We sell building sets to schools and to families with children from ten years up, and teachers now ask for a driving robot to go with them.
Please design a tracked robot kit that a learner bolts together and then steers or programs.

1. Volume is 20,000 kits a year. The ex-works cost should stay under 45 euros without cells.
2. Learners build it with hand tools, without soldering or glue, and can take it apart again.
3. The built robot goes into our storage tray, 250 mm long, 185 mm wide and 160 mm high inside.
4. It weighs no more than 1.0 kg without cells.
5. It runs on ordinary AA cells (IEC R6) and drives at 0.4 m/s or more on a level floor.
6. Each track pulls at least 8 N at stall, on those cells.
7. It passes over a 15 mm high object lying between its tracks.
8. It notices a wall ahead at any distance from 5 cm to 3 m, whatever the wall's colour.
9. It obeys our existing hand-held remote (infrared, 38 kHz) from any side.
10. It accepts our existing add-on parts, which use M4 screws on an 8 mm grid. Our sensor modules have leads with 6P6C plugs, and at least four sockets must stay free for them.
11. It survives driving into a wall at full speed (count on 40 N against the foremost part) and a hand leaning on top with 100 N.
12. It is used indoors on dry floors.

---

**What the numbers ask for**

With six cells the robot weighs about 1 kg, so each track carries about 5 N. At a friction of 1 the floor gives each track only about 5 N of grip. The hard load cases are the hand and the wall. The hand's 100 N must pass through the decks, the frame and the wheels. The wall's 40 N acts on whatever stands foremost.

**Motors at opposite corners**

Each track gets its own gearmotor, so the robot steers by speed difference and turns on the spot. A 25 mm gearmotor is 53.5 mm long with its tail. Two of them on one axis need 107 mm, and there are 88 mm between the brackets. On the 16 mm hole pitch the next cross beam that clears them is 128 mm long. That makes the robot 197 mm wide, too wide for the tray.

So the left track is driven at the rear and the right one at the front. The two sides are then the same assembly turned by 180 degrees, and the robot is 165 mm wide over the axle ends.

**Cells above, electronics below**

Holder and controller in a row would need about 152 mm with the power plug. That fits the tray, but a leaning hand would press on the controller's sockets. I stack them instead on two 3 mm acrylic decks, 30 mm apart on nylon posts. The hand then lands on the cells, which change from above, and 13 mm stay free over the sockets for a finger on the plug latches.

The receiver stands on two more posts. Flat on the upper deck its eye would sit below the tops of the cells. At their 30 mm height its dome reaches 137 mm and looks over the sensor board. Posts stacked in twos would make 167 mm and miss the tray.

**One beam section for the whole frame**

The frame is four lengths of one 24 x 8 mm section: two side beams of 144 mm, a cross beam of 96 mm and a nose beam of 136 mm. They weigh about 0.2 kg in aluminium. In steel they would weigh 0.6 kg and take the robot past 1 kg.

Holes of 4.3 mm take the add-on parts. Two 3.3 mm ports run the length of the section and are tapped M4 at the ends, so beams join end to side without brackets. The kits use over 10 km of profile a year, which pays for an extrusion die. The 6063-T6 is sawn, drilled, tapped and anodised.

The hand's load acts 48 mm ahead of the nose beam's front bolts: 100 N x 48 mm = 4.8 N m. Through the holes the section modulus is about 137 mm³, which gives 35 MPa. At the holder's front edge the lever grows to 77 mm and the stress to 56 MPa; 6063-T6 yields near 170 MPa.

**Speed against pull**

The gearmotor turns at 155 rpm on 9 V and stalls at 0.34 N m. On a 57.7 mm pulley with a 2 mm web, speed is 155/60 x π x 59.7 mm = 0.48 m/s. Stall pull is 0.34 N m / 0.030 m, or about 11 N. Four cells instead of six would give 0.32 m/s even unloaded, so there are six.

The cells and their contact springs sag under two stalled motors. A 186 rpm gear with 0.28 N m would pull 9.3 N on a steady 9 V, but I estimate 6.5 N a track on the cells, 1.5 N short. The two motors have 4.5 ohm together, so the whole circuit has 4.5 x 9.3 / 6.5 = 6.4 ohm. Contact springs of nickel-plated steel would take 0.6 ohm of it. Theirs is a wire with 15 µm of copper under the nickel, which conducts as well as the steel inside and halves that loss: 6.5 x 6.4 / 6.1 = 6.8 N. The gear is 1.2 times lower than 186 rpm, which makes it 6.8 x 1.2 = 8.2 N. An order of 40,000 gearmotors a year pays for a wheel pair of that ratio in the same housing.

The 186 rpm gear would drive at an estimated 0.47 m/s on the cells and 0.58 m/s unloaded, so driving takes 6.5 N x (1 - 0.47/0.58) = 1.2 N a track. With the lower gear that leaves 0.48 x (1 - 1.2/8.2) = 0.41 m/s. Without the copper, a gear for 8 N would leave 0.40 m/s and nothing in hand. The floor holds only 5 N, so the tracks spin before they stall, but the brief asks for the 8 N all the same. Both margins are thin and count on fresh cells, so pull and speed are to be measured on the cells. Worn cells miss both, so the buyer has to say whether fresh ones may count.

**Tracks that grip instead of mesh**

A sprocket needs teeth matched to the pitch of the links, which changes as the rubber stretches. I drive by friction: 90 fine teeth bite smooth silicone between two rows of lugs. One pulley serves all four places, which helps the cost.

Eighteen links of 24.1 mm are stretched to 24.9 mm each over axles 128 mm apart. That 3% replaces a tensioner. I estimate 8 N in each run, and a 9 N pull then needs a friction of 0.41.

Drive pulleys sit on turned aluminium hubs with a set screw on the shaft's flat. Idlers run on two flanged bearings with 0.2 mm end play, on a 4 mm stainless axle held by a nut on each side of the beam. The shaft passes the side beam in a 5.5 mm hole. A grid hole would leave it 0.16 mm, and the bracket screws alone can shift by 0.15 mm.

**A nose that meets the wall first**

Infrared reflection depends on the wall's colour, so ranging is ultrasonic. The tray's length lets the transducers stand 13 mm ahead of the tracks, where they take the blow.

The sensor plate is 2 mm thick. At its first free row of holes the 40 N has a lever of 52 mm, and 11.1 mm of width remains: 2,080 N mm / 7.4 mm³ = 281 MPa. Aluminium 5052-H32 yields near 190 MPa, so this plate is 7075-T6, which yields near 500 MPa. The motor brackets, 4 mm thick, can be 5052.

**How the rest is made**

- Pulleys are sliced from an extruded toothed bar, and only the bearing seat is machined. This avoids cutting teeth on 80,000 wheels.
- Plate and brackets are stamped. Holes smaller than the bracket's thickness are drilled.
- Hubs and collars are turned. Axles are headed, with rolled threads.
- Links are moulded in silicone and the battery holder in ABS, with draft and even walls.
- Decks are cut from sheet, so their shape stays flat.
- The controller, 60 x 80 mm, carries four sockets along each long side. Pegs in the board take the plugging force.

Gearmotors, bearings, posts, sockets, transducers, screws and push rivets are bought.

**Building it**

Boards come soldered, the holder comes with its contacts riveted in, and the idlers come with their bearings pressed in.

1. Screw each motor to its bracket and side beam; add hub, drive pulley, axle, idler and collar.
2. Join both sides to the cross beam.
3. Fit posts, nose beam and controller to the lower deck, bolt that to the frame, and plug in the motors.
4. Fit holder and receiver to the upper deck, screw it on the posts, and plug in both leads.
5. Add the sensor plate and the ultrasonic board.
6. Pin each track into a loop on the table and stretch it over its pulleys.

**Check against the brief**

1. Cost: not costed; parts and assembly have to be priced against the 45 euros before release. One beam section, one pulley, one link and two equal sides serve it.
2. Hand tools: to be tested with learners, above all pushing in the 36 track pins. Taking apart: missed at the cable tie, which has to be cut; it must become a releasable one.
3. Tray: met, at about 210 x 165 x 139 mm including the sensor cable's loop.
4. Mass: estimated at 900 g; to be weighed.
5. AA cells: met. Speed: 0.48 m/s unloaded, about 0.41 m/s estimated on fresh cells; to be tested.
6. Pull: estimated at 8.2 N on fresh cells against 8 N; to be tested. The floor's grip runs out first.
7. Clearance: met, with 21 mm under the bracket feet.
8. Ranging: to be tested.
9. Remote: to be tested from all sides.
10. Add-ons: met. The M4 holes for them keep to the grid, every 16 mm on the beams and every 8 mm on the sensor plate, and six of eight sockets stay free.
11. Wall: the plate holds one blow, at 281 MPa against 500 MPa; repeated blows on its holes are to be tested. The two push rivets share 40 N x 16 mm / 4 mm = 160 N and are to be tested. Hand on the cells: the upper deck sees 100 N x 96 mm / 4 / 112 mm³ = 21 MPa, about double at its holes, and acrylic breaks near 70 MPa; the beam sees 56 MPa at worst. The load also reaches the motors' output shafts, so the gearboxes are to be tested. So is a hand on the receiver or the sensor board, which stand higher than the cells; the deck's edge under the receiver's posts has to be worked out first.
12. Indoor use: met. Nothing is sealed.

Two more weak spots stay open. The holder has no strap, so cells can fall out if the robot lands upside down; it needs one. The track tension can't be adjusted if the silicone slackens, so its loss over time is to be measured, and the links moulded shorter if the pulleys slip.

design.py (build123d, millimetres) builds the pieces and their assembly, and ends with product, the parts list, where each made piece names the folder of its shop programs. Its other words: bodies: what moves as one, the first standing still; joins: how the copies of a body hold; joints: a tree, each at 0 in the pose drawn; flexible: thin and springy; couples: gears, screws, belts and cables; rolls: how it runs on the floor; cables: drawn only; order: each copy with the way it comes from, and how far; show: about six seconds of the product at work; along: threaded on before the wire is fixed; in_place: wound, tied or threaded where it sits; yearly: how many are made in a year; spec: the ratings, loads, sizes and flows of such a product. Part 1 of 2:

FILE: design.py
"""Tracked robot kit. The nose points to -y; the left track is at +x."""
from math import acos, asin, atan2, cos, degrees, hypot, radians, tan

from build123d import *


# Building system
GRID, HOLE, M4, M3, M3_HOLE = 8, 4.3, 4, 3, 3.4
PITCH = 2 * GRID
BEAM_W, BEAM_T, BEAM_R = 24, 8, 0.5
SLOT_W, SLOT_DEPTH = 3.3, 5
PORT_D, END_THREAD = 3.3, 10  # screw ports along each beam, tapped M4 at both ends
SIDE_L, CROSS_L, NOSE_L = 144, 96, 136
SHAFT_PASS = 5.5  # the side beam's hole for the motor shaft clears it wherever the bracket is clamped
NOSE_BOLTS = [(x, y) for x in (44, 60) for y in (-GRID, GRID)]  # four bolts hold the nose beam on the cross beam
PLATE_ROWS, PLATE_T, PLATE_R = 6, 2, 2.5
BRACKET_T, BRACKET_R, BRACKET_SIDE, BRACKET_KNEE, BRACKET_FOOT = 4, 6, 21, 3, (12, 14)
BRACKET_SPARE = [(PITCH, 0), (-PITCH, 0), (11, -7), (-11, -7)]
BRACKET_TAPPED = [(x, PITCH) for x in (-PITCH, 0, PITCH)]  # the gearbox leaves no room for a nut
BOSS_HOLE, CSK_D = 7.2, 6.8  # for the motor's boss and its ISO 10642 M3 screws
NUT_H, RING_D, RING_T, WASHER_D, WASHER_T = 3.2, 7, 2, 9, 0.8
RIVET_D, RIVET_BARB, RIVET_PIN, RIVET_SLOT, RIVET_HEAD, RIVET_FLANGE, RIVET_LEAD = 4.2, 5.2, 2.4, 1.2, 7.6, 0.6, 3  # legs and pin

# Wheels
TEETH, PULLEY_D, PULLEY_W, RIM_BORE = 90, 57.7, 9, 52.4  # MXL, 2.032 pitch
TOOTH_DEPTH, GROOVE_FLOOR, GROOVE_MOUTH = 0.6, 0.7, 1.1
SPOKE_W, OPEN_SIDE, SLIT_W, WINDOW_R, ROOT_R = 7.4, 2.8, 2.6, 2, 2.8
BEARING_D, BEARING_W, FLANGE_D, FLANGE_T, RACE_D = 8, 3, 9.2, 0.6, 5.4  # bearing MF84ZZ
SEAT_D, SEAT_LEAD = 7.99, 0.2  # reamed 8 N7: the bearings are pressed in
SHAFT_BORE, SHAFT_D, SHAFT_FLAT = 4, 3.98, 1.5
HUB_D, HUB_T, SPIGOT_D, SPIGOT_L, EDGE = 24, 5, 7.95, 3, 0.3
COLLAR_D, COLLAR_L, COLLAR_NOSE, NOSE_D = 10, 7, 0.5, 6
AXLE_L, AXLE_THREAD, AXLE_NECK, AXLE_SLOT, END_PLAY = 40, 17.5, (3.55, 1), (0.8, 1.2), 0.2
SET_SCREW_L, COLLAR_SCREW_L = 5, 3

# Gearmotor 25GA-370 with the long shaft (4 x 25 with a flat, two M3 holes 17 apart).
# At 9 V it drives a track at 0.48 m/s and stalls at a pull of 11 N; fresh cells sag under that load and give 8.2 N.
GEARBOX_D, GEARBOX_L, CAN_D, MOTOR_L, MOTOR_HOLES = 25, 21, 24.4, 51, 17
BOSS_D, BOSS_L, SHAFT_L, FLAT_L, TAIL_D, TAB_X = 7, 2.5, 25, 14, 6.4, 8.5
STALL_OHMS, RUNNING_OHMS = 9, 20
MOTOR_BOARD_D, MOTOR_BOARD_T, TAIL_HOLE, TAB_HOLE, MOTOR_PADS = 24, 1, 6.8, 1.6, [(-2.5, 8.5), (2.5, 8.5)]
MOTOR_BOARD_GAP = 1  # keeps the wires' ends off the steel can

# Track of silicone, 70 Shore A. It drives by friction, like a flat belt: the teeth bite the smooth rubber between the lugs.
# The loop is moulded 3% short, which tensions it to about 8 N; a pull of 9 N then needs a friction of 0.41.
LINKS, LINK_PITCH, LINK_W, KNUCKLE_W, KNUCKLE_R, KNUCKLE_PLAY = 18, 24.1, 30, 12, 2.3, 0.3
TRACK_PITCH = 24.9  # as fitted; links are drawn as moulded, so their stretch shows at the hinges and their bend in the rims
WEB, ARCH_R, TREAD, BAR, BAR_SLOPE, NOTCH = 2, 55, 3.5, 5.5, 2, 2.6  # the web arches up to the line of the pins, in which the track pulls
LUG_BASE, LUG_TOP, LUG_H, LUG_STEP, LUG_GAP = (6.5, 5.5), (2.4, 1.6), 8.5, 12, 9.8
LINK_HOLE, LINK_HOLE_Y, STUD_R, STUD_H, STUD_Y = 4, 8, 1.5, 0.4, 10.5
PIN_D, PIN_LEAD, PIN_GRIP, PIN_RUN = 1.5, 0.2, 1.3, 1.7  # tight in the outer knuckles, free in the middle one

# Decks and posts
DECK_W, DECK_L, DECK_T, DECK_R = 92, 108, 3, 14
POST_X, POST_Y, POST_L, POST_AF, POST_THREAD = 32, 48, 30, 7, 12
DECK_FIX, BOARD_FIX = (GRID, POST_Y - GRID), (20, 32)
SPACER_L = 4  # under the controller
LEAD_D, TIE_X, TIE_GAP, TIE_W = 1.6, -2.5 * GRID, 4.5, 2.5  # a tie through two holes of the deck relieves the battery lead

# Battery holder for six AA cells (IEC R6, 14.5 x 50.5), 9 V. A cell squeezes its spring from 12 to 3 or 4, with 7 to 10 N.
# The six springs, of carbon steel with 15 µm of copper under the nickel, put 0.3 ohm in series with the cells.
CELL_PITCH, HOLDER_W, HOLDER_L, HOLDER_H, WALL, DRAFT = 14.6, 91, 58, 15.5, 1.5, 0.5
CELL_Z = 9.2  # the cradles lift the cells clear of the screw heads
CELL_X = [(i - 2.5) * CELL_PITCH for i in range(6)]
HOLDER_FIX = 2 * CELL_PITCH
CRADLE_L, CRADLE_H, SCREW_ROOM, CORE_W, CORE_H, CORE_SLOPE = 34, 4, 10, 5, 2.5, 35
WALL_Y = HOLDER_L / 2 - WALL - (HOLDER_H - CELL_Z) * tan(radians(DRAFT))
TAB_W, TAB_T, TAB_H, TAB_AT = 1.8, 1.2, 9.5, 5.6
WIRE, LOOP_R, COIL_R = 0.6, 1.85, (5.8, 5.5, 5.2)
COIL_PITCH, COIL_TURNS, COIL_CONE, COIL_START = 2.6, 4.5, 15, 150
TIP_R, TIP_ANGLE = 1.8, 240  # a flat last turn bears on the cell
EYELET_D, EYELET_BORE, EYELET_HEAD, EYELET_T, EYELET_HOLE = 3, 2.3, 7, 0.7, 3.1
DISH_D, DISH_DEPTH = 5.6, 0.4  # the cell's plus pip (5.5 at most) clicks into the eyelet's dished head
OUTLET_X, OUTLET_Z, OUTLET = CELL_PITCH, 7, (3.4, 1.8)  # the twin lead leaves through the front wall
LEAD_OFF, LEAD_BOW = 1.2, [(4.5, 0), (1.3, 1.4), (-1.3, 1.4), (-4.5, 0)]  # each lead's distance from the end walls, and its bow round a tab

# Circuit boards
PCB_T, PCB_R = 1.6, 3
CONTROL_W, CONTROL_L = 60, 80
JACK_W, JACK_H, JACK_L, JACK_PITCH, MOUTH_Y, PLUG_IN, PLUG_OUT = 12.2, 11.5, 13, 15, 1.45, 10.5, 3  # 6P6C (RJ25), type MJEA-660X1
PEG_D, PEG_HOLE, PEG_SPAN, PEG_BACK, PEG_L = 2.2, 2.3, 12, 6, 3  # two pegs take the plugging force off each jack's contacts
HEADER_X, HEADER_Y, HEADER_H, POLE, TERMINAL_L, WIRE_Z = 4.3, -27, 8, 3.96, 12, 4.5
HEADER_PIN, HEADER_HOLE = 1.14, 1.8  # square pins of the 3.96 mm series
SOCKET_X, SOCKET_Z, BARREL_L, BARREL_GRIP = -10, 6.5, 9, 14  # DC-005 for a 5.5 x 2.1 barrel, plus at the centre
SOCKET_LEGS = [(0, 13.7, 0), (0, 7.7, 0), (4.7, 10.7, 90)]  # centre pin, sleeve and break contact: aside, behind the mouth, turned
BLADE_W, BLADE_T, BLADE_SLOT = 2.8, 0.4, (3.5, 1)
LEG_D, LEG_HOLE = 1.2, 1.5
MESH_D, MESH_DEPTH, SONAR_BASE = 13, 0.5, 0.8
SONAR_OUTLINE = [(12.5, -4), (19.5, 8), (28, 8), (28, 32.5)]
CAN_X, CAN_Y, SONAR_D, SONAR_L, SONAR_LEAD, SONAR_JACK_Y = 16, 20, 16, 12, 5, 25.5
RECEIVER_W, RECEIVER_L, RECEIVER_SHIFT, EYE_Y = 24, 48, -1, -16
RECEIVER_JACK_Y = RECEIVER_L / 2 + RECEIVER_SHIFT

# Where things stand
WHEEL_Y = (SIDE_L - PITCH) / 2
PIN_CIRCLE = PULLEY_D / 2 + KNUCKLE_R
AXLE_Z = PIN_CIRCLE + TREAD + STUD_H
BEAM_IN, BEAM_OUT = CROSS_L / 2, CROSS_L / 2 + BEAM_T
MOTOR_X = BEAM_IN - BRACKET_T
PULLEY_X = BEAM_OUT + NUT_H + RING_T + END_PLAY + FLANGE_T
COLLAR_X = PULLEY_X + PULLEY_W + FLANGE_T
TRACK_X, AXLE_X = PULLEY_X + PULLEY_W / 2, 42.5
CROSS_Y, CROSS_Z = 3 * GRID, AXLE_Z + PITCH
NOSE_Y, NOSE_Z = CROSS_Y - GRID - NOSE_BOLTS[0][0], CROSS_Z + BEAM_T
DECK_Y = CROSS_Y - GRID - POST_Y
PLATE_Y = NOSE_Y - NOSE_L / 2 - PLATE_T
LOWER_Z = NOSE_Z + BEAM_T / 2
UPPER_Z = LOWER_Z + DECK_T + POST_L
ROOF_Z = UPPER_Z + DECK_T
CONTROL_Z = LOWER_Z + DECK_T + SPACER_L
DRIVE_TURN, IDLER_TURN = 66, 15
SHAFT_HOLE = (WHEEL_Y, -GRID)

BASE = (Align.CENTER, Align.CENTER, Align.MIN)
HANG = (Align.CENTER, Align.CENTER, Align.MAX)


def beam_holes(length):
    return [(x, y) for x in range(GRID - length // 2, length // 2, PITCH) for y in (-GRID, GRID)]


def beam_section():
    with BuildSketch() as section:
        Rectangle(BEAM_W, BEAM_T)
        with Locations((0, BEAM_T / 2)):
            Rectangle(SLOT_W, 2 * SLOT_DEPTH, mode=Mode.SUBTRACT)
        fillet(section.vertices(), BEAM_R)
        with GridLocations(PITCH, 0, 2, 1):
            Circle(PORT_D / 2, mode=Mode.SUBTRACT)
    return section.sketch


def beam(length, more_holes=()):
    with BuildPart() as part:
        extrude(Plane.YZ * beam_section(), amount=length / 2, both=True)
        with Locations(*beam_holes(length), *more_holes):
            Hole(HOLE / 2)
        with Locations(Plane.YZ.offset(length / 2), Plane.YZ.offset(-length / 2)):
            with GridLocations(PITCH, 0, 2, 1):
                Cylinder(M4 / 2, 2 * END_THREAD, mode=Mode.SUBTRACT)
    return part.part


def make_side_beam():
    with BuildPart() as part:
        add(beam(SIDE_L))
        with Locations(SHAFT_HOLE):
            Hole(SHAFT_PASS / 2)
    return part.part


def make_cross_beam():
    return beam(CROSS_L)


def make_nose_beam():
    return beam(NOSE_L, NOSE_BOLTS)


PLATE_HOLES = [(x, (row - (PLATE_ROWS - 1) / 2) * GRID) for x in (-GRID, 0, GRID) for row in range(PLATE_ROWS)]


def make_sensor_plate():
    with BuildPart() as part:
        with BuildSketch():
            RectangleRounded(3 * GRID, PLATE_ROWS * GRID, PLATE_R)
            with Locations(*PLATE_HOLES):
                Circle(HOLE / 2, mode=Mode.SUBTRACT)
        extrude(amount=PLATE_T)
    return part.part


def mirrored(half):
    return half + [(-x, y) for x, y in reversed(half)]


BRACKET_OUTLINE = mirrored([(BRACKET_FOOT[0], -BRACKET_FOOT[1]), (BRACKET_SIDE, -BRACKET_KNEE), (BRACKET_SIDE, BRACKET_SIDE)])


def make_motor_bracket():
    with BuildPart() as part:
        with BuildSketch() as outline:
            Polygon(*BRACKET_OUTLINE, align=None)
            fillet(outline.vertices(), BRACKET_R)
        extrude(amount=BRACKET_T)
        Hole(BOSS_HOLE / 2)
        with Locations(*BRACKET_SPARE):
            Hole(HOLE / 2)
        with Locations(*BRACKET_TAPPED):
            Hole(M4 / 2)
        with Locations((0, 0, BRACKET_T)), GridLocations(MOTOR_HOLES, 0, 2, 1):
            CounterSinkHole(M3_HOLE / 2, CSK_D / 2, counter_sink_angle=90)
    return part.part


def pulley_section(bore):
    """Toothed rim and four spokes; the holes of two spokes are open at one side."""
    steps = [GRID, 2 * GRID, 3 * GRID]
    with BuildSketch() as windows:
        Circle(RIM_BORE / 2)
        Rectangle(SPOKE_W, PULLEY_D, mode=Mode.SUBTRACT)
        with PolarLocations(0, 2), Locations((0, -SPOKE_W / 2)):
            Rectangle(PULLEY_D / 2, SPOKE_W / 2 + OPEN_SIDE, align=Align.MIN, mode=Mode.SUBTRACT)
        fillet([v for v in windows.vertices() if v.X * v.Y < 0 or abs(v.Y) > GRID], WINDOW_R)
        fillet([v for v in windows.vertices() if v.X * v.Y > 0 and abs(v.Y) < GRID], ROOT_R)  # an even wall round the bearing seat
    with BuildSketch() as section:
        Circle(PULLEY_D / 2)
        with PolarLocations(PULLEY_D / 2, TEETH):
            Polygon((-TOOTH_DEPTH, -GROOVE_FLOOR / 2), (0, -GROOVE_MOUTH / 2), (0, GROOVE_MOUTH / 2),
                    (-TOOTH_DEPTH, GROOVE_FLOOR / 2), align=None, mode=Mode.SUBTRACT)
        add(windows.sketch, mode=Mode.SUBTRACT)
        with PolarLocations(0, 4), Locations(*[(x, 0) for x in steps]):
            Circle(HOLE / 2, mode=Mode.SUBTRACT)
        with PolarLocations(0, 2), Locations(*[(x, OPEN_SIDE / 2) for x in steps]):
            Rectangle(SLIT_W, OPEN_SIDE + 1, mode=Mode.SUBTRACT)
        Circle(bore / 2, mode=Mode.SUBTRACT)
    return section.sketch


def make_pulley():
    with BuildPart() as part:
        extrude(pulley_section(SEAT_D), amount=PULLEY_W)
        chamfer([e for e in part.edges().filter_by(GeomType.CIRCLE) if abs(e.radius - SEAT_D / 2) < 0.01], SEAT_LEAD)
    return part.part


def make_hub():  # flange behind the pulley, spigot in its bore
    with BuildPart() as part:
        Cylinder(HUB_D / 2, HUB_T, align=BASE)
        Cylinder(SPIGOT_D / 2, HUB_T + SPIGOT_L, align=BASE)
        chamfer([e for e in part.edges().filter_by(GeomType.CIRCLE) if e.radius > SEAT_D or e.center().Z > HUB_T + 1], EDGE)
        Hole(SHAFT_BORE / 2)
        with GridLocations(PITCH, 0, 2, 1):
            Hole(M4 / 2)
        with Locations((0, 0, HUB_T / 2)):
            Cylinder(M3 / 2, HUB_D, rotation=(-90, 0, 0), align=BASE, mode=Mode.SUBTRACT)
    return part.part


COLLAR_SCREW_Z = (COLLAR_L + COLLAR_NOSE) / 2


def make_collar():
    with BuildPart() as part:
        with Locations((0, 0, COLLAR_NOSE)):
            Cylinder(COLLAR_D / 2, COLLAR_L - COLLAR_NOSE, align=BASE)
        chamfer(part.edges().filter_by(GeomType.CIRCLE), EDGE)
        Cylinder(NOSE_D / 2, COLLAR_NOSE, align=BASE)  # bears on the inner race only
        Hole(SHAFT_BORE / 2)
        with Locations((0, 0, COLLAR_SCREW_Z)):
            Cylinder(M3 / 2, COLLAR_D, rotation=(-90, 0, 0), align=BASE, mode=Mode.SUBTRACT)
    return part.part


def make_axle():
    with BuildPart() as part:
        Cylinder(M4 / 2, AXLE_THREAD, align=BASE)
        Cylinder(AXLE_NECK[0] / 2, AXLE_L, align=BASE)  # run-out of the rolled thread
        with Locations((0, 0, AXLE_L)):
            Cylinder(SHAFT_D / 2, AXLE_L - AXLE_THREAD - AXLE_NECK[1], align=HANG)
            chamfer(part.edges().sort_by(Axis.Z)[-1], EDGE)
            Box(2 * M4, *AXLE_SLOT, align=HANG, mode=Mode.SUBTRACT)
    return part.part


def make_track_link():
    """Pin axes along y at x = 0 (middle knuckle) and x = LINK_PITCH (outer knuckles); the tread faces +z."""
    middle = LINK_PITCH / 2
    end = middle + KNUCKLE_R
    half = [(end, -KNUCKLE_R), (end, 0.5), (middle + KNUCKLE_R / 2, TREAD), (middle - BAR, TREAD), (middle - BAR - BAR_SLOPE, WEB / 2)]
    with BuildPart() as part:
        with BuildSketch(Plane.XZ) as side:
            with Locations((middle, 0)):
                Polygon(*mirrored(half), align=None)
            fillet(side.vertices().group_by(Axis.Y)[0], KNUCKLE_R - 0.1)
            with Locations((middle, -WEB / 2 - ARCH_R)):
                Circle(ARCH_R, mode=Mode.SUBTRACT)
        extrude(amount=LINK_W / 2, both=True)
        with GridLocations(0, LINK_W, 1, 2):
            Box(2 * NOTCH, LINK_W - KNUCKLE_W, LINK_W, mode=Mode.SUBTRACT)
        with Locations((LINK_PITCH, 0)):
            Box(2 * NOTCH, KNUCKLE_W + 2 * KNUCKLE_PLAY, LINK_W, mode=Mode.SUBTRACT)
        for x in (middle - LUG_STEP / 2, middle + LUG_STEP / 2):
            for way in (-1, 1):
                with BuildSketch(Plane.XY.offset(-WEB / 2)), Locations((x, way * (LUG_GAP + LUG_BASE[1]) / 2)):
                    Rectangle(*LUG_BASE)
                with BuildSketch(Plane.XY.offset(-WEB / 2 - LUG_H)), Locations((x, way * (LUG_GAP / 2 + LUG_TOP[1]))):
                    Rectangle(*LUG_TOP)
                loft()
        bar = (BAR + NOTCH) / 2
        studs = [(NOTCH / 2, 0), (LINK_PITCH - bar, 0), *[(x, y) for x in (bar, LINK_PITCH - NOTCH) for y in (-STUD_Y, STUD_Y)]]
        with Locations(*[(x, y, TREAD + STUD_H - STUD_R) for x, y in studs]):
            Sphere(STUD_R, arc_size1=30, align=None)
        with Locations((middle, 0)), GridLocations(0, 2 * LINK_HOLE_Y, 1, 2):
            Hole(LINK_HOLE / 2)
        with Locations(Plane.XZ):
            Hole(PIN_RUN / 2)
            with Locations((LINK_PITCH, 0)):
                Hole(PIN_GRIP / 2)
    return part.part


def make_track_pin():
    with BuildPart() as part:
        Cylinder(PIN_D / 2, LINK_W)
        chamfer(part.edges().filter_by(GeomType.CIRCLE), PIN_LEAD)
    return part.part


def four(x, y):
    return [(-x, -y), (x, -y), (-x, y), (x, y)]


DECK_HOLES = [*[(x, y) for x in range(-POST_X, POST_X + 1, GRID) for y in (-POST_Y, POST_Y)],
              *[(x, y) for x in (-POST_X - GRID, POST_X + GRID) for y in range(PITCH - POST_Y, POST_Y - GRID, GRID)],
              *four(POST_X, POST_Y - GRID), *four(POST_X, POST_Y - PITCH), *four(*DECK_FIX), (-HOLDER_FIX, 0), (HOLDER_FIX, 0)]


def make_deck():
    with BuildPart() as part:
        with BuildSketch():
            RectangleRounded(DECK_W, DECK_L, DECK_R)
            with Locations(*DECK_HOLES):
                Circle(HOLE / 2, mode=Mode.SUBTRACT)
            with Locations(*four(*BOARD_FIX)):
                Circle(M3_HOLE / 2, mode=Mode.SUBTRACT)
        extrude(amount=DECK_T)
    return part.part


# Contacts stand on the end walls with z toward the cell. Each spring's tail reaches the eyelet of the next cell.
def contact(cell, end):
    return Location((CELL_X[cell], end * WALL_Y, CELL_Z), (end * 90, 0, 0))


SPRINGS = [(1, -1), (2, 1), (3, -1), (4, 1), (5, -1)]
EYELETS = [(cell - 1, end) for cell, end in SPRINGS] + [(5, 1), (0, 1)]  # the last two are plus and minus


def holder_room():
    with BuildPart() as part:
        with BuildSketch(Plane.XY.offset(HOLDER_H)):
            Rectangle(HOLDER_W - 2 * WALL, HOLDER_L - 2 * WALL)
        extrude(amount=WALL - HOLDER_H, taper=DRAFT)
        fillet(part.edges().filter_by_position(Axis.Z, 0, HOLDER_H - 1), WALL / 3)
    return part.part


def holder_openings(end, reach):
    """Eyelet holes in one end wall, a window behind each tab that holds a spring, and the lead's outlet."""
    with BuildPart() as part:
        with Locations(*[contact(*at) * Pos(Z=WIRE) for at in EYELETS if at[1] == end]):
            Cylinder(EYELET_HOLE / 2, reach, align=HANG)
        with Locations(*[(CELL_X[cell] - TAB_AT, end * (WALL_Y - WIRE - 0.1 + reach / 2), WALL) for cell, e in SPRINGS if e == end]):
            Box(TAB_W, reach, TAB_H, align=BASE)
        if end < 0:
            with BuildSketch(Plane.XZ.offset(WALL_Y - WIRE)), Locations((OUTLET_X, OUTLET_Z)):
                SlotOverall(*OUTLET, rotation=90)
            extrude(amount=reach)
    return part.part


def make_battery_holder():
    with BuildPart() as cradles:
        with BuildSketch(Plane.XZ):
            Rectangle(5 * CELL_PITCH, WALL + CRADLE_H, align=(Align.CENTER, Align.MIN))
            with Locations(*[(x, CELL_Z) for x in CELL_X]):
                Circle(CELL_PITCH / 2, mode=Mode.SUBTRACT)
        extrude(amount=CRADLE_L / 2, both=True)
        with GridLocations(2 * HOLDER_FIX, 0, 2, 1):
            Box(CELL_PITCH, SCREW_ROOM, HOLDER_H, mode=Mode.SUBTRACT)
    with BuildPart() as part:
        with BuildSketch(Plane.XY.offset(HOLDER_H)):
            Rectangle(HOLDER_W, HOLDER_L)
        extrude(amount=-HOLDER_H, taper=DRAFT)
        add(holder_room(), mode=Mode.SUBTRACT)
        add(cradles.part)
        with BuildSketch(Plane.XY.offset(WALL)):
            with Locations(*[(CELL_X[cell] - TAB_AT, end * (WALL_Y - WIRE - 0.1 - TAB_T / 2)) for cell, end in SPRINGS]):
                Rectangle(TAB_W, TAB_T)
            with Locations((CELL_X[5], WALL_Y)):  # pad under the plus eyelet
                Rectangle(EYELET_HEAD + 1, 2 * WIRE + 0.1)
        extrude(amount=TAB_H + 1, taper=DRAFT)
        with BuildSketch():  # the cradles are cored from below
            with GridLocations(CELL_PITCH, 0, 5, 1):
                Rectangle(CORE_W, CRADLE_L - WALL)
            with GridLocations(2 * HOLDER_FIX, 0, 2, 1):
                Rectangle(CELL_PITCH, SCREW_ROOM + WALL, mode=Mode.SUBTRACT)
        extrude(amount=CORE_H, taper=CORE_SLOPE, mode=Mode.SUBTRACT)
        with GridLocations(2 * HOLDER_FIX, 0, 2, 1):
            Hole(HOLE / 2)
        for end in (-1, 1):
            add(holder_openings(end, 4), mode=Mode.SUBTRACT)
    return part.part


TAIL_ANGLE = degrees(asin((COIL_R[0] - LOOP_R) / CELL_PITCH))

def conical_spring(lead_in):
    """A lead-in that ends at the right of the flat base coil, then that coil, the cone and its flat tip."""
    with BuildPart() as part:
        with BuildLine() as path:
            add(lead_in)
            half = JernArc((COIL_R[0], 0), (0, -1), COIL_R[1], -180)
            JernArc(half @ 1, half % 1, COIL_R[2], COIL_START - 180)
            cone = Helix(COIL_PITCH / cos(radians(COIL_CONE)), COIL_PITCH * COIL_TURNS, COIL_R[2],
                         cone_angle=-COIL_CONE, lefthand=True, mode=Mode.PRIVATE)
            cone = cone.rotate(Axis.Z, COIL_START)
            add(cone)
            with BuildLine(Plane.XY.offset((cone @ 1).Z), mode=Mode.PRIVATE) as tip:
                JernArc(((cone @ 1).X, (cone @ 1).Y), ((cone % 1).X, (cone % 1).Y), TIP_R, -TIP_ANGLE)
            add(tip.line)
        wire = path.wire()
        with BuildSketch(Plane(wire @ 0, z_dir=wire % 0)):
            Circle(WIRE / 2)
        sweep(path=wire)
    return part.part


def make_link_spring():
    with BuildLine() as tail:
        loop = CenterArc((-CELL_PITCH, 0), LOOP_R, TAIL_ANGLE + 90, 270)
        coil = CenterArc((0, 0), COIL_R[0], 0, TAIL_ANGLE + 90)
        Line(loop @ 0, coil @ 1)
    return conical_spring(tail.line)


def make_end_spring():  # riveted at its own middle
    with BuildLine() as tail:
        CenterArc((0, 0), LOOP_R, 180, 270)
        CenterArc(((COIL_R[0] - LOOP_R) / 2, 0), (COIL_R[0] + LOOP_R) / 2, 0, 180)
    return conical_spring(tail.line)


def make_eyelet():
    with BuildPart() as part:
        with Locations((0, 0, WIRE)):
            Cylinder(EYELET_HEAD / 2, EYELET_T + DISH_DEPTH, align=BASE)
        with Locations((0, 0, -WALL)):
            Cylinder(EYELET_HEAD / 2, EYELET_T, align=HANG)
        fillet(part.edges().filter_by(GeomType.CIRCLE), 0.2)
        with Locations((0, 0, WIRE + EYELET_T)):
            Cone(DISH_D / 2, DISH_D / 2 + DISH_DEPTH, DISH_DEPTH, align=BASE, mode=Mode.SUBTRACT)
        with Locations((0, 0, -WALL)), PolarLocations(EYELET_HEAD / 2, 6):  # the rolled end splits into a rosette
            Box(3, 0.4, EYELET_T, align=HANG, mode=Mode.SUBTRACT)
        with Locations((0, 0, -WALL)):
            Cylinder(EYELET_D / 2, WALL + WIRE, align=BASE)
        Hole(EYELET_BORE / 2)
    return part.part


SOCKET_PINS = [(SOCKET_X - aside, CONTROL_L / 2 - back, turn) for aside, back, turn in SOCKET_LEGS]
HEADER_PINS = [(x + pole, HEADER_Y) for x in (-HEADER_X, HEADER_X) for pole in (-POLE / 2, POLE / 2)]
PORT_Y = [(i - 1.5) * JACK_PITCH for i in range(4)]


def make_controller_board():
    with BuildPart() as part:
        with BuildSketch():
            RectangleRounded(CONTROL_W, CONTROL_L, PCB_R)
            with Locations(*four(*BOARD_FIX)):
                Circle(M3_HOLE / 2, mode=Mode.SUBTRACT)
            with Locations(*[Pos(x, y) * Rot(Z=turn) for x, y, turn in SOCKET_PINS]):
                SlotOverall(*BLADE_SLOT, mode=Mode.SUBTRACT)
            with Locations(*HEADER_PINS):
                Circle(HEADER_HOLE / 2, mode=Mode.SUBTRACT)
            with Locations(*[(0, y) for y in PORT_Y]), GridLocations(CONTROL_W - 2 * PEG_BACK, PEG_SPAN, 2, 2):
                Circle(PEG_HOLE / 2, mode=Mode.SUBTRACT)
        extrude(amount=PCB_T)
    return part.part


SONAR_HOLES = [(x, 0) for x in (-GRID, 0, GRID)]
RECEIVER_HOLES = [(x, y) for x in (-GRID, GRID) for y in (-GRID, 0, GRID)]


def make_sonar_board():
    with BuildPart() as part:
        with BuildSketch() as outline:
            Polygon(*mirrored(SONAR_OUTLINE), align=None)
            fillet(outline.vertices(), PCB_R)
            with Locations(*SONAR_HOLES):
                Circle(HOLE / 2, mode=Mode.SUBTRACT)
            with Locations((0, CAN_Y)), GridLocations(2 * CAN_X, 2 * SONAR_LEAD, 2, 2):
                Circle(LEG_HOLE / 2, mode=Mode.SUBTRACT)
            with Locations((0, SONAR_JACK_Y)), GridLocations(PEG_SPAN, 0, 2, 1):
                Circle(PEG_HOLE / 2, mode=Mode.SUBTRACT)
        extrude(amount=PCB_T)
    return part.part


def make_receiver_board():
    with BuildPart() as part:
        with BuildSketch():
            with Locations((0, RECEIVER_SHIFT)):
                RectangleRounded(RECEIVER_W, RECEIVER_L, PCB_R)
            with Locations(*RECEIVER_HOLES):
                Circle(HOLE / 2, mode=Mode.SUBTRACT)
            with Locations((0, RECEIVER_JACK_Y - PEG_BACK)), GridLocations(PEG_SPAN, 0, 2, 1):
                Circle(PEG_HOLE / 2, mode=Mode.SUBTRACT)
        extrude(amount=PCB_T)
    return part.part


def make_motor_board():
    with BuildPart() as part:
        with BuildSketch():
            Circle(MOTOR_BOARD_D / 2)
            Circle(TAIL_HOLE / 2, mode=Mode.SUBTRACT)
            with GridLocations(2 * TAB_X, 0, 2, 1):
                Circle(TAB_HOLE / 2, mode=Mode.SUBTRACT)
        extrude(amount=MOTOR_BOARD_T)
    return part.part


# Bought parts, modelled by their outsides

def make_motor():
    with BuildPart() as part:
        Cylinder(GEARBOX_D / 2, GEARBOX_L, align=HANG)
        with Locations((0, 0, -GEARBOX_L)):
            Cylinder(CAN_D / 2, MOTOR_L - GEARBOX_L, align=HANG)
        with Locations((0, 0, -GEARBOX_L - 0.4)):
            Torus(CAN_D / 2, 0.4, mode=Mode.SUBTRACT)
        Cylinder(BOSS_D / 2, BOSS_L, align=BASE)
        with Locations((0, 0, BOSS_L)):
            Hole(SHAFT_BORE / 2 + 0.02, BOSS_L + GRID)
        with GridLocations(MOTOR_HOLES, 0, 2, 1):
            Cylinder(M3 / 2, 6.5, align=HANG, mode=Mode.SUBTRACT)
        with Locations((0, 0, -MOTOR_L)):
            Cylinder(TAIL_D / 2, BOSS_L, align=HANG)
            with GridLocations(2 * TAB_X, 0, 2, 1):
                Box(0.5, 1.4, BOSS_L, align=HANG)
        with Locations((0, 0, -MOTOR_L - BOSS_L)):
            Cylinder(1.5, 0.5, align=BASE, mode=Mode.SUBTRACT)
    return part.part


def make_motor_shaft():
    with BuildPart() as part:
        with Locations((0, 0, SHAFT_L)):
            Cylinder(SHAFT_D / 2, SHAFT_L + GRID - 0.1, align=HANG)
        with Locations((0, SHAFT_FLAT + 1, SHAFT_L)):
            Box(SHAFT_BORE, 2, FLAT_L, align=HANG, mode=Mode.SUBTRACT)
    return part.part


def make_outer_race():
    with BuildPart() as part:
        Cylinder(FLANGE_D / 2, FLANGE_T, align=BASE)
        Cylinder(BEARING_D / 2, BEARING_W - FLANGE_T, align=HANG)
        with Locations((0, 0, FLANGE_T)):
            CounterBoreHole(RACE_D / 2 + 0.03, RING_D / 2 + 0.1, 0.2)
    return part.part


def make_inner_race():
    with BuildPart() as part:
        with Locations((0, 0, FLANGE_T)):
            Cylinder(RACE_D / 2, BEARING_W, align=HANG)
        Hole(SHAFT_BORE / 2)
    return part.part


def sleeve(outside, bore, length):
    with BuildPart() as part:
        Cylinder(outside / 2, length, align=BASE)
        Hole(bore / 2)
    return part.part


def make_post():
    with BuildPart() as part:
        with BuildSketch() as section:
            RegularPolygon(POST_AF / 2, 6, major_radius=False)
            fillet(section.vertices(), 1.5)
        extrude(amount=POST_L)
        with Locations((0, 0, 0), (0, 0, POST_L)):
            Cylinder(M4 / 2, 2 * POST_THREAD, mode=Mode.SUBTRACT)
    return part.part


def button_screw(length):  # ISO 7380 M4
    with BuildPart() as part:
        with BuildSketch(Plane.XZ):
            with BuildLine():
                Polyline((1.55, 2.2), (0, 2.2), (0, -length), (1.55, -length), (M4 / 2, 0.5 - length), (M4 / 2, 0), (3.8, 0), (3.8, 0.35))
                RadiusArc((3.8, 0.35), (1.55, 2.2), -4)
            make_face()
        revolve(axis=Axis.Z)
        with BuildSketch(Plane.XY.offset(2.2)):
            RegularPolygon(1.25, 6, major_radius=False)
        extrude(amount=-1.4, mode=Mode.SUBTRACT)
    return part.part


def make_motor_screw():  # ISO 10642 M3x8
    with BuildPart() as part:
        Cone(M3 / 2, 3.36, 1.86, align=HANG)
        Cylinder(M3 / 2, 8, align=HANG)
        with BuildSketch():
            RegularPolygon(1, 6, major_radius=False)
        extrude(amount=-1.1, mode=Mode.SUBTRACT)
    return part.part


def make_board_screw():  # ISO 7045 M3x14
    with BuildPart() as part:
        Cylinder(2.8, 2.4, align=BASE)
        fillet(part.edges().sort_by(Axis.Z)[-1], 1.3)
        Cylinder(M3 / 2, 14, align=HANG)
        with Locations((0, 0, 2.4)), PolarLocations(0, 2, angular_range=180):
            Box(3, 0.7, 1.4, align=HANG, mode=Mode.SUBTRACT)
    return part.part


def set_screw(length):  # ISO 4026 M3
    with BuildPart() as part:
        Cylinder(M3 / 2, length, align=HANG)
        chamfer(part.edges().sort_by(Axis.Z)[0], 0.35)
        with BuildSketch():
            RegularPolygon(0.75, 6, major_radius=False)
        extrude(amount=-0.4 * length, mode=Mode.SUBTRACT)
    return part.part


def nut(thread, flats, height):  # ISO 4032
    with BuildPart() as part:
        Cylinder(flats * 0.58, height, align=BASE)
        chamfer(part.edges().filter_by(GeomType.CIRCLE), flats * 0.06)
        with BuildSketch():
            RegularPolygon(flats / 2, 6, major_radius=False)
        extrude(amount=height, mode=Mode.INTERSECT)
        Hole(thread / 2)
    return part.part


def lock_nut(thread, flats, height, overall):  # ISO 10511
    with BuildPart() as part:
        add(nut(thread, flats, height))
        with Locations((0, 0, height)):
            Cone(0.47 * flats, 0.4 * flats, overall - height, align=BASE)
        Hole(thread / 2)
    return part.part


def make_cable_tie():
    with BuildPart() as part:
        with BuildSketch(Plane.XZ), Locations((0, (LEAD_D - DECK_T) / 2)):
            RectangleRounded(TIE_GAP + 2, LEAD_D + DECK_T + 2, 1)
            Rectangle(TIE_GAP, LEAD_D + DECK_T, mode=Mode.SUBTRACT)
        extrude(amount=TIE_W / 2, both=True)
        with Locations((0, 0, -DECK_T)):
            Box(TIE_GAP, TIE_GAP, 3.5, align=HANG)
    return part.part


RIVET_GRIP = PCB_T + PLATE_T


def make_snap_rivet():
    """Body of a push rivet, drawn with its legs spread."""
    with BuildPart() as part:
        Cylinder(RIVET_HEAD / 2, RIVET_FLANGE, align=BASE)
        Cylinder(RIVET_D / 2, RIVET_GRIP, align=HANG)
        with Locations((0, 0, -RIVET_GRIP)):
            Cone(RIVET_PIN / 2 + 0.5, RIVET_BARB / 2, RIVET_LEAD, align=HANG)
        Hole(RIVET_PIN / 2)
        Box(RIVET_SLOT, GRID, GRID, align=HANG, mode=Mode.SUBTRACT)
    return part.part


def make_rivet_pin():
    """Pushed home between the legs, it keeps them from folding."""
    with BuildPart() as part:
        with BuildSketch(Plane.XZ):
            with BuildLine():
                Polyline((0, 1.8), (0, 0), (RIVET_HEAD / 2, 0), (RIVET_HEAD / 2, 0.3))
                TangentArc((0, 1.8), (RIVET_HEAD / 2, 0.3), tangent=(1, 0))
            make_face()
        revolve(axis=Axis.Z)
        Cylinder(RIVET_PIN / 2 + 0.02, RIVET_FLANGE + RIVET_GRIP + RIVET_LEAD, align=HANG)
    return part.part


def jack_body():
    """6P6C socket; the mouth faces +z, the latch lies toward -y, contact 1 toward -x."""
    with BuildPart() as part:
        Box(JACK_W, JACK_H, JACK_L, align=HANG)
        with Locations((0, MOUTH_Y)):
            Box(9.9, 6.9, PLUG_IN, align=HANG, mode=Mode.SUBTRACT)
        with Locations((0, -2.9)):
            Box(6.2, 1.8, PLUG_IN, align=HANG, mode=Mode.SUBTRACT)
        with Locations((0, -4.2, -1.5)):
            Box(6.2, 0.8, PLUG_IN - 1.5, align=HANG, mode=Mode.SUBTRACT)
    return part.part


def make_jack():
    """Side entry, with the latch on the side away from the board, where a finger reaches it."""
    with BuildPart() as part:
        add(jack_body())
        with Locations((0, JACK_H / 2, -PEG_BACK)), GridLocations(PEG_SPAN, 0, 2, 1):
            Cylinder(PEG_D / 2, PEG_L, rotation=(-90, 0, 0), align=BASE)
    return part.part


def make_upright_jack():
    with BuildPart() as part:
        add(jack_body())
        with Locations((0, 0, -JACK_L)), GridLocations(PEG_SPAN, 0, 2, 1):
            Cylinder(PEG_D / 2, PCB_T, align=HANG)
    return part.part


def make_modular_plug():
    with BuildPart() as part:
        with Locations((0, MOUTH_Y, PLUG_OUT)):
            Box(9.65, 6.6, PLUG_IN + PLUG_OUT, align=HANG)
        with BuildSketch(Plane.YZ):
            Polygon((-1.8, -PLUG_IN), (-1.8, -9), (-2.9, -9), (-2.9, 4), (-3.7, 4), (-3.7, -1.55), (-4.3, -1.55), (-3.7, -4), (-3.7, -PLUG_IN), align=None)
        extrude(amount=3, both=True)
    return part.part


def make_motor_header():
    with BuildPart() as part:
        Box(2 * POLE, 3.5, HEADER_H, align=BASE)
        with GridLocations(POLE, 0, 2, 1):
            Box(HEADER_PIN, HEADER_PIN, PCB_T + 1, align=HANG)
            with Locations((0, 0, HEADER_H - 2)):
                Box(HEADER_PIN, HEADER_PIN, TERMINAL_L - 2, rotation=(90, 0, 0), align=BASE)
    return part.part


def make_terminal_plug():
    """In the header's frame: wires enter at the front, under the clamp screws."""
    back = -3
    with BuildPart() as part:
        with Locations((0, back - TERMINAL_L / 2, 1.5)):
            Box(2 * HEADER_X - 0.2, TERMINAL_L, 10, align=BASE)
        chamfer(part.edges().filter_by(Axis.X).group_by(Axis.Z)[-1], 1)
        with GridLocations(POLE, 0, 2, 1):
            with Locations((0, back, HEADER_H - 2)):
                Box(1.1, 1.1, 7.2, rotation=(90, 0, 0), align=BASE, mode=Mode.SUBTRACT)
            with Locations((0, back - TERMINAL_L, WIRE_Z)):
                Box(2.6, 6, 3, mode=Mode.SUBTRACT)
            with Locations((0, back - TERMINAL_L + 3.5, 11.5)):
                Hole(1.5, 3)
    return part.part


def make_power_socket():
    with BuildPart() as part:
        with Locations((0, 5.5 - SOCKET_Z)):
            Box(9, 11, 14.4, align=HANG)
        Hole(3.15, BARREL_L)
        with Locations((0, 0, -1)):
            Cylinder(1.05, BARREL_L, align=HANG)
        with Locations(*[Pos(aside, 3 - SOCKET_Z, -back) * Rot(Y=turn) for aside, back, turn in SOCKET_LEGS]):
            Box(BLADE_W, BLADE_T, PCB_T + 4, rotation=(90, 0, 0), align=BASE)
    return part.part


def make_power_plug():
    with BuildPart() as part:
        Cylinder(2.75, BARREL_L, align=HANG)
        Cylinder(1.03, BARREL_L, align=HANG, mode=Mode.SUBTRACT)
        Cone(4.5, 3, BARREL_GRIP, align=BASE)
    return part.part


def make_transducer():
    """Plastic base with two leads, and the dark mesh with the cone behind it."""
    with BuildPart() as part:
        Cylinder(SONAR_D / 2, SONAR_BASE, align=BASE)
        Cylinder(MESH_D / 2, SONAR_L - MESH_DEPTH, align=BASE)
        with Locations((0, 0, SONAR_L - MESH_DEPTH)):
            Cone(1, 3.5, 1, align=HANG, mode=Mode.SUBTRACT)
        with GridLocations(0, 2 * SONAR_LEAD, 1, 2):
            Cylinder(LEG_D / 2, PCB_T + 1, align=HANG)
    return part.part


def make_transducer_can():
    with BuildPart() as part:
        with Locations((0, 0, SONAR_L)):
            Cylinder(SONAR_D / 2, SONAR_L - SONAR_BASE, align=HANG)
        fillet(part.edges().sort_by(Axis.Z)[-1], 0.6)
        Hole(MESH_D / 2)
    return part.part


def make_infrared_eye():
    with BuildPart() as part:
        Box(5, 5, 4, align=BASE)
        with Locations((0, 0, 4)):
            Sphere(2.3)
    return part.part


# Places
def on(plane, x, y, z, turn=0):
    return Pos(x, y, z) * Location(plane) * Rot(Z=turn)


OUT, FRONT, FLIP = Plane.YZ, Plane.XZ, Rot(X=180)
SIDES = [Location(), Rot(Z=180)]  # the left side is driven at the rear, the right side at the front
DRIVES = [side * on(OUT, 0, WHEEL_Y, AXLE_Z) for side in SIDES]
IDLERS = [side * on(OUT, 0, -WHEEL_Y, AXLE_Z) for side in SIDES]
HUBS = [at * Pos(Z=PULLEY_X - HUB_T) * Rot(Z=DRIVE_TURN) for at in DRIVES]
COLLARS = [at * Pos(Z=COLLAR_X) * Rot(Z=-120) for at in IDLERS]
BEARINGS = [at * face for at in IDLERS for face in (Pos(Z=PULLEY_X) * FLIP, Pos(Z=PULLEY_X + PULLEY_W))]
MOTOR_BOARDS = [at * Pos(Z=MOTOR_X - MOTOR_L - MOTOR_BOARD_GAP) * Rot(Y=180) for at in DRIVES]
LOWER, UPPER, ROOF = (Pos(0, DECK_Y, z) for z in (LOWER_Z, UPPER_Z, ROOF_Z))
CORNERS = four(POST_X, POST_Y)
MASTS = [(-GRID, POST_Y), (GRID, POST_Y)]
TIE = ROOF * Pos(TIE_X, -POST_Y)
CONTROL = Pos(0, DECK_Y, CONTROL_Z)
SONAR = on(FRONT, 0, PLATE_Y, NOSE_Z + (PLATE_ROWS - 1) * GRID)
RECEIVER = Pos(0, DECK_Y + POST_Y, ROOF_Z + POST_L)
PORTS = [CONTROL * side * on(OUT, CONTROL_W / 2, y, PCB_T + JACK_H / 2, 180) for side in SIDES for y in PORT_Y]
SONAR_JACK = SONAR * Pos(0, SONAR_JACK_Y, -JACK_L) * Rot(Y=180)
RECEIVER_JACK = RECEIVER * Location((0, RECEIVER_JACK_Y, -JACK_H / 2), (-90, 0, 180))
PLUGGED = [PORTS[0], PORTS[1], SONAR_JACK, RECEIVER_JACK]
HEADERS = [CONTROL * Pos(x, HEADER_Y, PCB_T) for x in (HEADER_X, -HEADER_X)]
SOCKET = CONTROL * Location((SOCKET_X, CONTROL_L / 2, PCB_T + SOCKET_Z), (-90, 0, 180))


def track(x):
    """The links of one track, from above the front axle: five along each run, four round each pulley."""
    run = 5 * TRACK_PITCH
    reach = WHEEL_Y + PIN_CIRCLE - run / 2  # two links lead from the end of a run to the tip of the loop
    slope, knee = degrees(atan2(PIN_CIRCLE, reach)), degrees(acos(hypot(PIN_CIRCLE, reach) / 2 / TRACK_PITCH))
    place, places = Location((x, -run / 2, AXLE_Z + PIN_CIRCLE), (0, 0, 90)), []
    for fold in 2 * [0, 0, 0, 0, slope - knee, 2 * knee, 180 - 2 * (slope + knee), 2 * knee, slope - knee]:
        places.append(place * Pos(X=TRACK_PITCH - LINK_PITCH))
        place = place * Pos(X=TRACK_PITCH) * Rot(Y=fold)
    return places


LINK_PLACES = track(TRACK_X) + track(-TRACK_X)

if __name__ == "__main__":
    side_beam, bracket, pulley, hub, collar, axle = make_side_beam(), make_motor_bracket(), make_pulley(), make_hub(), make_collar(), make_axle()
    link, pin, deck, post, spring, eyelet = make_track_link(), make_track_pin(), make_deck(), make_post(), make_link_spring(), make_eyelet()
    motor, shaft, motor_board, outer, inner = make_motor(), make_motor_shaft(), make_motor_board(), make_outer_race(), make_inner_race()
    m4 = {length: button_screw(length) for length in (8, 12, 14, 16, 22, 25)}
    motor_screw, board_screw, hub_set, collar_set = make_motor_screw(), make_board_screw(), set_screw(SET_SCREW_L), set_screw(COLLAR_SCREW_L)
    m4_nut, m4_lock, m3_lock, rivet = nut(M4, 7, NUT_H), lock_nut(M4, 7, NUT_H, 5), lock_nut(M3, 5.5, 2.4, 4), make_snap_rivet()
    ring, spacer, washer, rivet_pin = sleeve(RING_D, 4.1, RING_T), sleeve(6, 3.2, SPACER_L), sleeve(WASHER_D, HOLE, WASHER_T), make_rivet_pin()
    jack, plug, header, terminal, transducer = make_jack(), make_modular_plug(), make_motor_header(), make_terminal_plug(), make_transducer()
    can, pair = make_transducer_can(), (-GRID, GRID)
    assembly = Compound(children=[
        Pos(0, CROSS_Y, CROSS_Z) * make_cross_beam(),  # Cross beam-1
        *[side * on(OUT, BEAM_IN + BEAM_T / 2, 0, AXLE_Z + GRID) * side_beam for side in SIDES],  # Side beam
        Location((0, NOSE_Y, NOSE_Z), (0, 0, 90)) * make_nose_beam(),  # Nose beam-1
        on(FRONT, 0, PLATE_Y + PLATE_T, NOSE_Z + (PLATE_ROWS - 1) * GRID / 2) * make_sensor_plate(),  # Sensor plate-1
        *[side * on(OUT, BEAM_OUT, way * CROSS_Y + y, CROSS_Z) * m4[14] for side, way in zip(SIDES, (1, -1)) for y in pair],  # Frame screw
        *[on(FRONT, x, PLATE_Y, NOSE_Z) * m4[8] for x in pair],  # Plate screw
        *[at * Pos(Z=MOTOR_X) * bracket for at in DRIVES],  # Motor bracket
        *[at * Pos(x, y, BEAM_OUT) * m4[12] for at in DRIVES for x, y in BRACKET_TAPPED[:2]],  # Bracket screw
        *[at * Pos(Z=MOTOR_X) * motor for at in DRIVES],  # Motor
        *[at * Pos(Z=MOTOR_X) * Rot(Z=DRIVE_TURN) * shaft for at in DRIVES],  # Motor shaft

        *[at * motor_board for at in MOTOR_BOARDS],  # Motor board
        *[at * Pos(way * MOTOR_HOLES / 2, 0, BEAM_IN) * motor_screw for at in DRIVES for way in (-1, 1)],  # Motor screw
        *[at * FLIP * washer for at in HUBS],  # Hub washer
        *[at * hub for at in HUBS],  # Hub
        *[at * Location((0, SHAFT_FLAT + SET_SCREW_L, HUB_T / 2), (-90, 0, 0)) * hub_set for at in HUBS],  # Set screw
        *[at * Pos(Z=HUB_T) * pulley for at in HUBS],  # Pulley
        *[at * Pos(x, 0, HUB_T + PULLEY_W) * m4[14] for at in HUBS for x in pair],  # Hub screw
        *[at * Pos(Z=AXLE_X) * Rot(Z=40) * axle for at in IDLERS],  # Axle
        *[at * Pos(Z=BEAM_OUT) * m4_nut for at in IDLERS],  # Axle nut
        *[at * Pos(Z=BEAM_IN) * FLIP * m4_lock for at in IDLERS],  # Axle lock nut
        *[at * Pos(Z=BEAM_OUT + NUT_H) * ring for at in IDLERS],  # Spacer ring
        *[at * Pos(Z=PULLEY_X) * Rot(Z=IDLER_TURN) * pulley for at in IDLERS],  # Pulley
        *[at * outer for at in BEARINGS],  # Bearing outer ring
        *[at * inner for at in BEARINGS],  # Bearing inner ring
        *[at * collar for at in COLLARS],  # Collar
        *[at * Location((0, SHAFT_D / 2 + COLLAR_SCREW_L, COLLAR_SCREW_Z), (-90, 0, 0)) * collar_set for at in COLLARS],  # Collar screw
        *[at * link for at in LINK_PLACES],  # Track link
        *[at * Location((LINK_PITCH, 0, 0), (90, 0, 0)) * pin for at in LINK_PLACES],  # Track pin
        *[at * deck for at in (LOWER, UPPER)],  # Deck
        *[LOWER * Pos(x, -DECK_FIX[1], DECK_T) * m4[16] for x in pair],  # Deck screw
        *[LOWER * Pos(x, POST_Y, DECK_T) * m4[25] for x in pair],  # Frame bolt
        *[LOWER * Pos(x, POST_Y + PITCH) * m4[22] for x in pair],  # Beam bolt
        *[LOWER * Pos(x, -DECK_FIX[1], -BEAM_T) * FLIP * m4_nut for x in pair],  # Deck nut
        *[LOWER * Pos(x, y, -2 * BEAM_T) * FLIP * m4_lock for y in (POST_Y, POST_Y + PITCH) for x in pair],  # Frame nut
        *[LOWER * Pos(x, y, DECK_T) * post for x, y in CORNERS],  # Post
        *[ROOF * Pos(x, y) * post for x, y in MASTS],  # Post
        *[LOWER * Pos(x, y) * FLIP * m4[12] for x, y in CORNERS],  # Post screw
        *[ROOF * Pos(x, y) * m4[12] for x, y in CORNERS],  # Post screw
        *[UPPER * Pos(x, y) * FLIP * m4[12] for x, y in MASTS],  # Post screw
        *[RECEIVER * Pos(x, 0, PCB_T) * m4[12] for x in pair],  # Post screw
        CONTROL * make_controller_board(),  # Controller board-1
        *[LOWER * Pos(x, y, DECK_T) * spacer for x, y in four(*BOARD_FIX)],  # Board spacer
        *[CONTROL * Pos(x, y, PCB_T) * board_screw for x, y in four(*BOARD_FIX)],  # Board screw
        *[LOWER * Pos(x, y) * FLIP * m3_lock for x, y in four(*BOARD_FIX)],  # Board nut
        *[at * jack for at in (*PORTS, RECEIVER_JACK)],  # Jack
        SONAR_JACK * make_upright_jack(),  # Upright jack-1
        *[at * plug for at in PLUGGED],  # Modular plug
        *[at * header for at in HEADERS],  # Motor header
        *[at * terminal for at in HEADERS],  # Terminal plug
        SOCKET * make_power_socket(),  # Power socket-1
        SOCKET * make_power_plug(),  # Power plug-1
        ROOF * make_battery_holder(),  # Battery holder-1
        *[ROOF * contact(*at) * Pos(Z=WIRE / 2) * spring for at in SPRINGS],  # Link spring
        ROOF * contact(0, 1) * Pos(Z=WIRE / 2) * make_end_spring(),  # End spring-1
        *[ROOF * contact(*at) * eyelet for at in EYELETS[:-1]],  # Eyelet
        ROOF * contact(*EYELETS[-1]) * Pos(Z=WIRE - WALL) * FLIP * eyelet,  # Eyelet-7
        *[ROOF * Pos(x, 0, WALL) * m4[12] for x in (-HOLDER_FIX, HOLDER_FIX)],  # Holder screw
        *[UPPER * Pos(x, 0) * FLIP * m4_lock for x in (-HOLDER_FIX, HOLDER_FIX)],  # Holder nut
        TIE * make_cable_tie(),  # Cable tie-1
        SONAR * make_sonar_board(),  # Sonar board-1
        *[SONAR * Pos(x, CAN_Y, PCB_T) * transducer for x in (-CAN_X, CAN_X)],  # Transducer
        *[SONAR * Pos(x, CAN_Y, PCB_T) * can for x in (-CAN_X, CAN_X)],  # Transducer can
        *[SONAR * Pos(x, 0, PCB_T) * rivet for x in pair],  # Snap rivet
        *[SONAR * Pos(x, 0, PCB_T + RIVET_FLANGE) * rivet_pin for x in pair],  # Rivet pin
        RECEIVER * make_receiver_board(),  # Receiver board-1
        RECEIVER * Pos(0, EYE_Y, PCB_T) * make_infrared_eye(),  # Infrared eye-1
    ])


def names(piece, *numbers):
    return [f"{piece}-{n}" for n in numbers]


def put(copies, way=(0, 0, 1), travel=40):
    return {"put": copies, "from": list(way), "travel": travel}


def made(folder, material, finish):
    return {"folder": folder, "material": material, "finish": finish}


def unit(name, material, finish, grams, **more):
    return {"bought": name, "material": material, "finish": finish, "grams": grams, **more}


def thread(d, start, end):
    return {"male": False, "d": d, "pitch": {M3: 0.5, M4: 0.7}[d], "from": list(start), "to": list(end)}


def point(place, x=0, y=0, z=0):
    return list((place * Pos(x, y, z)).position)


def way(place, x=0, y=0, z=1):
    return list(Vector(point(place, x, y, z)) - place.position)


def cable(d, finish, start, end, *between):
    """Leaves one place along its z, passes the points between, and enters the other."""
    stops = [start.position, *map(Vector, between), end.position]
    headings = [way(start), *[list((b - a).normalized()) for a, b in zip(stops, stops[2:])], way(end, z=-1)]
    return {"d": d, "finish": finish, "through": [["frame", list(at), heading] for at, heading in zip(stops, headings)]}


def battery_lead(side):
    """Plus (1) or minus (-1): clinched under its end eyelet, laid along the holder's walls to the outlet, and tied to the deck.
    It keeps to the end walls, beyond the cells' ends, and passes round each tab in the gap between two cells."""
    x, y, floor, rise = side * (HOLDER_W / 2 - WALL - 1.2), WALL_Y - LEAD_OFF, WALL + LEAD_D / 2 + 0.1, OUTLET_Z + side * LEAD_D / 2
    tabs = [CELL_X[cell] - TAB_AT for cell, end in SPRINGS[::-side] if end < 0 and side * (CELL_X[cell] - OUTLET_X) > 0]
    inside = [(x, y, CELL_Z - 3), (x, y - 1, floor + 1), (x, y - 4, floor), (x, y - 8, floor), (x, 8 - y, floor), (x, 3 - y, floor),
              (x - side * 3, -y, floor), *[(tab + side * along, out - y, floor) for tab in tabs for along, out in LEAD_BOW],
              (OUTLET_X + side * 5, -y, floor), (OUTLET_X + side * 3, -y, floor + 1), (OUTLET_X + side * 1.3, -y, rise - 1.3)]
    outlet = [(OUTLET_X + side * 0.2, -y - 0.9, rise - 0.2), (OUTLET_X, -WALL_Y - WALL, rise), (OUTLET_X - 0.5, -WALL_Y - 3, rise),
              (6, -38, rise - 2), (-10, -37, 2)]
    between_decks = [(side - 19, -90, 94), (side - 14, -70, 91), (side - 14, 0, 91), (side - 16, 28, 90), (side - 12, 32, 81)]
    return cable(LEAD_D, "black rubber", ROOF * contact(5 if side > 0 else 0, 1) * Pos(side * EYELET_HEAD / 2, 0, WIRE + 0.3) * Rot(Y=side * 90),
                 SOCKET * Pos(-side * LEAD_D / 2, 0, BARREL_GRIP), *[point(ROOF, *at) for at in inside + outlet],
                 *[point(TIE, side * LEAD_D / 2, along, LEAD_D / 2) for along in (4, 0, -6)], *between_decks)


def drive(distance, seconds):
    return {"move": {f"{side} drive": degrees(distance / (PULLEY_D / 2)) for side in ("left", "right")}, "seconds": seconds}


def running_gear(n):
    """Steps for side n (1 left, 2 right)."""
    out, inward, two = way(DRIVES[n - 1]), way(DRIVES[n - 1], z=-1), (2 * n - 1, 2 * n)
    return [
        {"group": f"drive {n}", "steps": [
            {"put": [f"Motor-{n}", f"Motor shaft-{n}"]}, put([f"Motor board-{n}"], inward),
            put([f"Motor bracket-{n}"], out), put(names("Motor screw", *two), out)]},
        {"group": f"idler {n}", "steps": [
            {"put": [f"Pulley-{n + 2}"]},
            *[put([f"Bearing outer ring-{k}", f"Bearing inner ring-{k}"], way(BEARINGS[k - 1])) for k in two]]},
        {"group": f"axle {n}", "steps": [{"put": [f"Axle-{n}"]}, put([f"Axle nut-{n}"], inward)]},
        {"group": f"side {n}", "steps": [
            {"put": [f"Side beam-{n}"]}, put([f"@drive {n}"], inward), put(names("Bracket screw", *two), out),
            put([f"Hub washer-{n}"], out), put([f"Hub-{n}"], out), put([f"Set screw-{n}"], way(HUBS[n - 1], y=1, z=0), 15),
            put([f"Pulley-{n}"], out), put(names("Hub screw", *two), out),
            put([f"@axle {n}"], out), put([f"Axle lock nut-{n}"], inward),
            put([f"Spacer ring-{n}"], out), put([f"@idler {n}"], out),
            put([f"Collar-{n}"], out), put([f"Collar screw-{n}"], way(COLLARS[n - 1], y=1, z=0), 10)]},
        put([f"@side {n}"], out), put(names("Frame screw", *two), out)]


def track_links(n):
    return range((n - 1) * LINKS + 1, n * LINKS + 1)
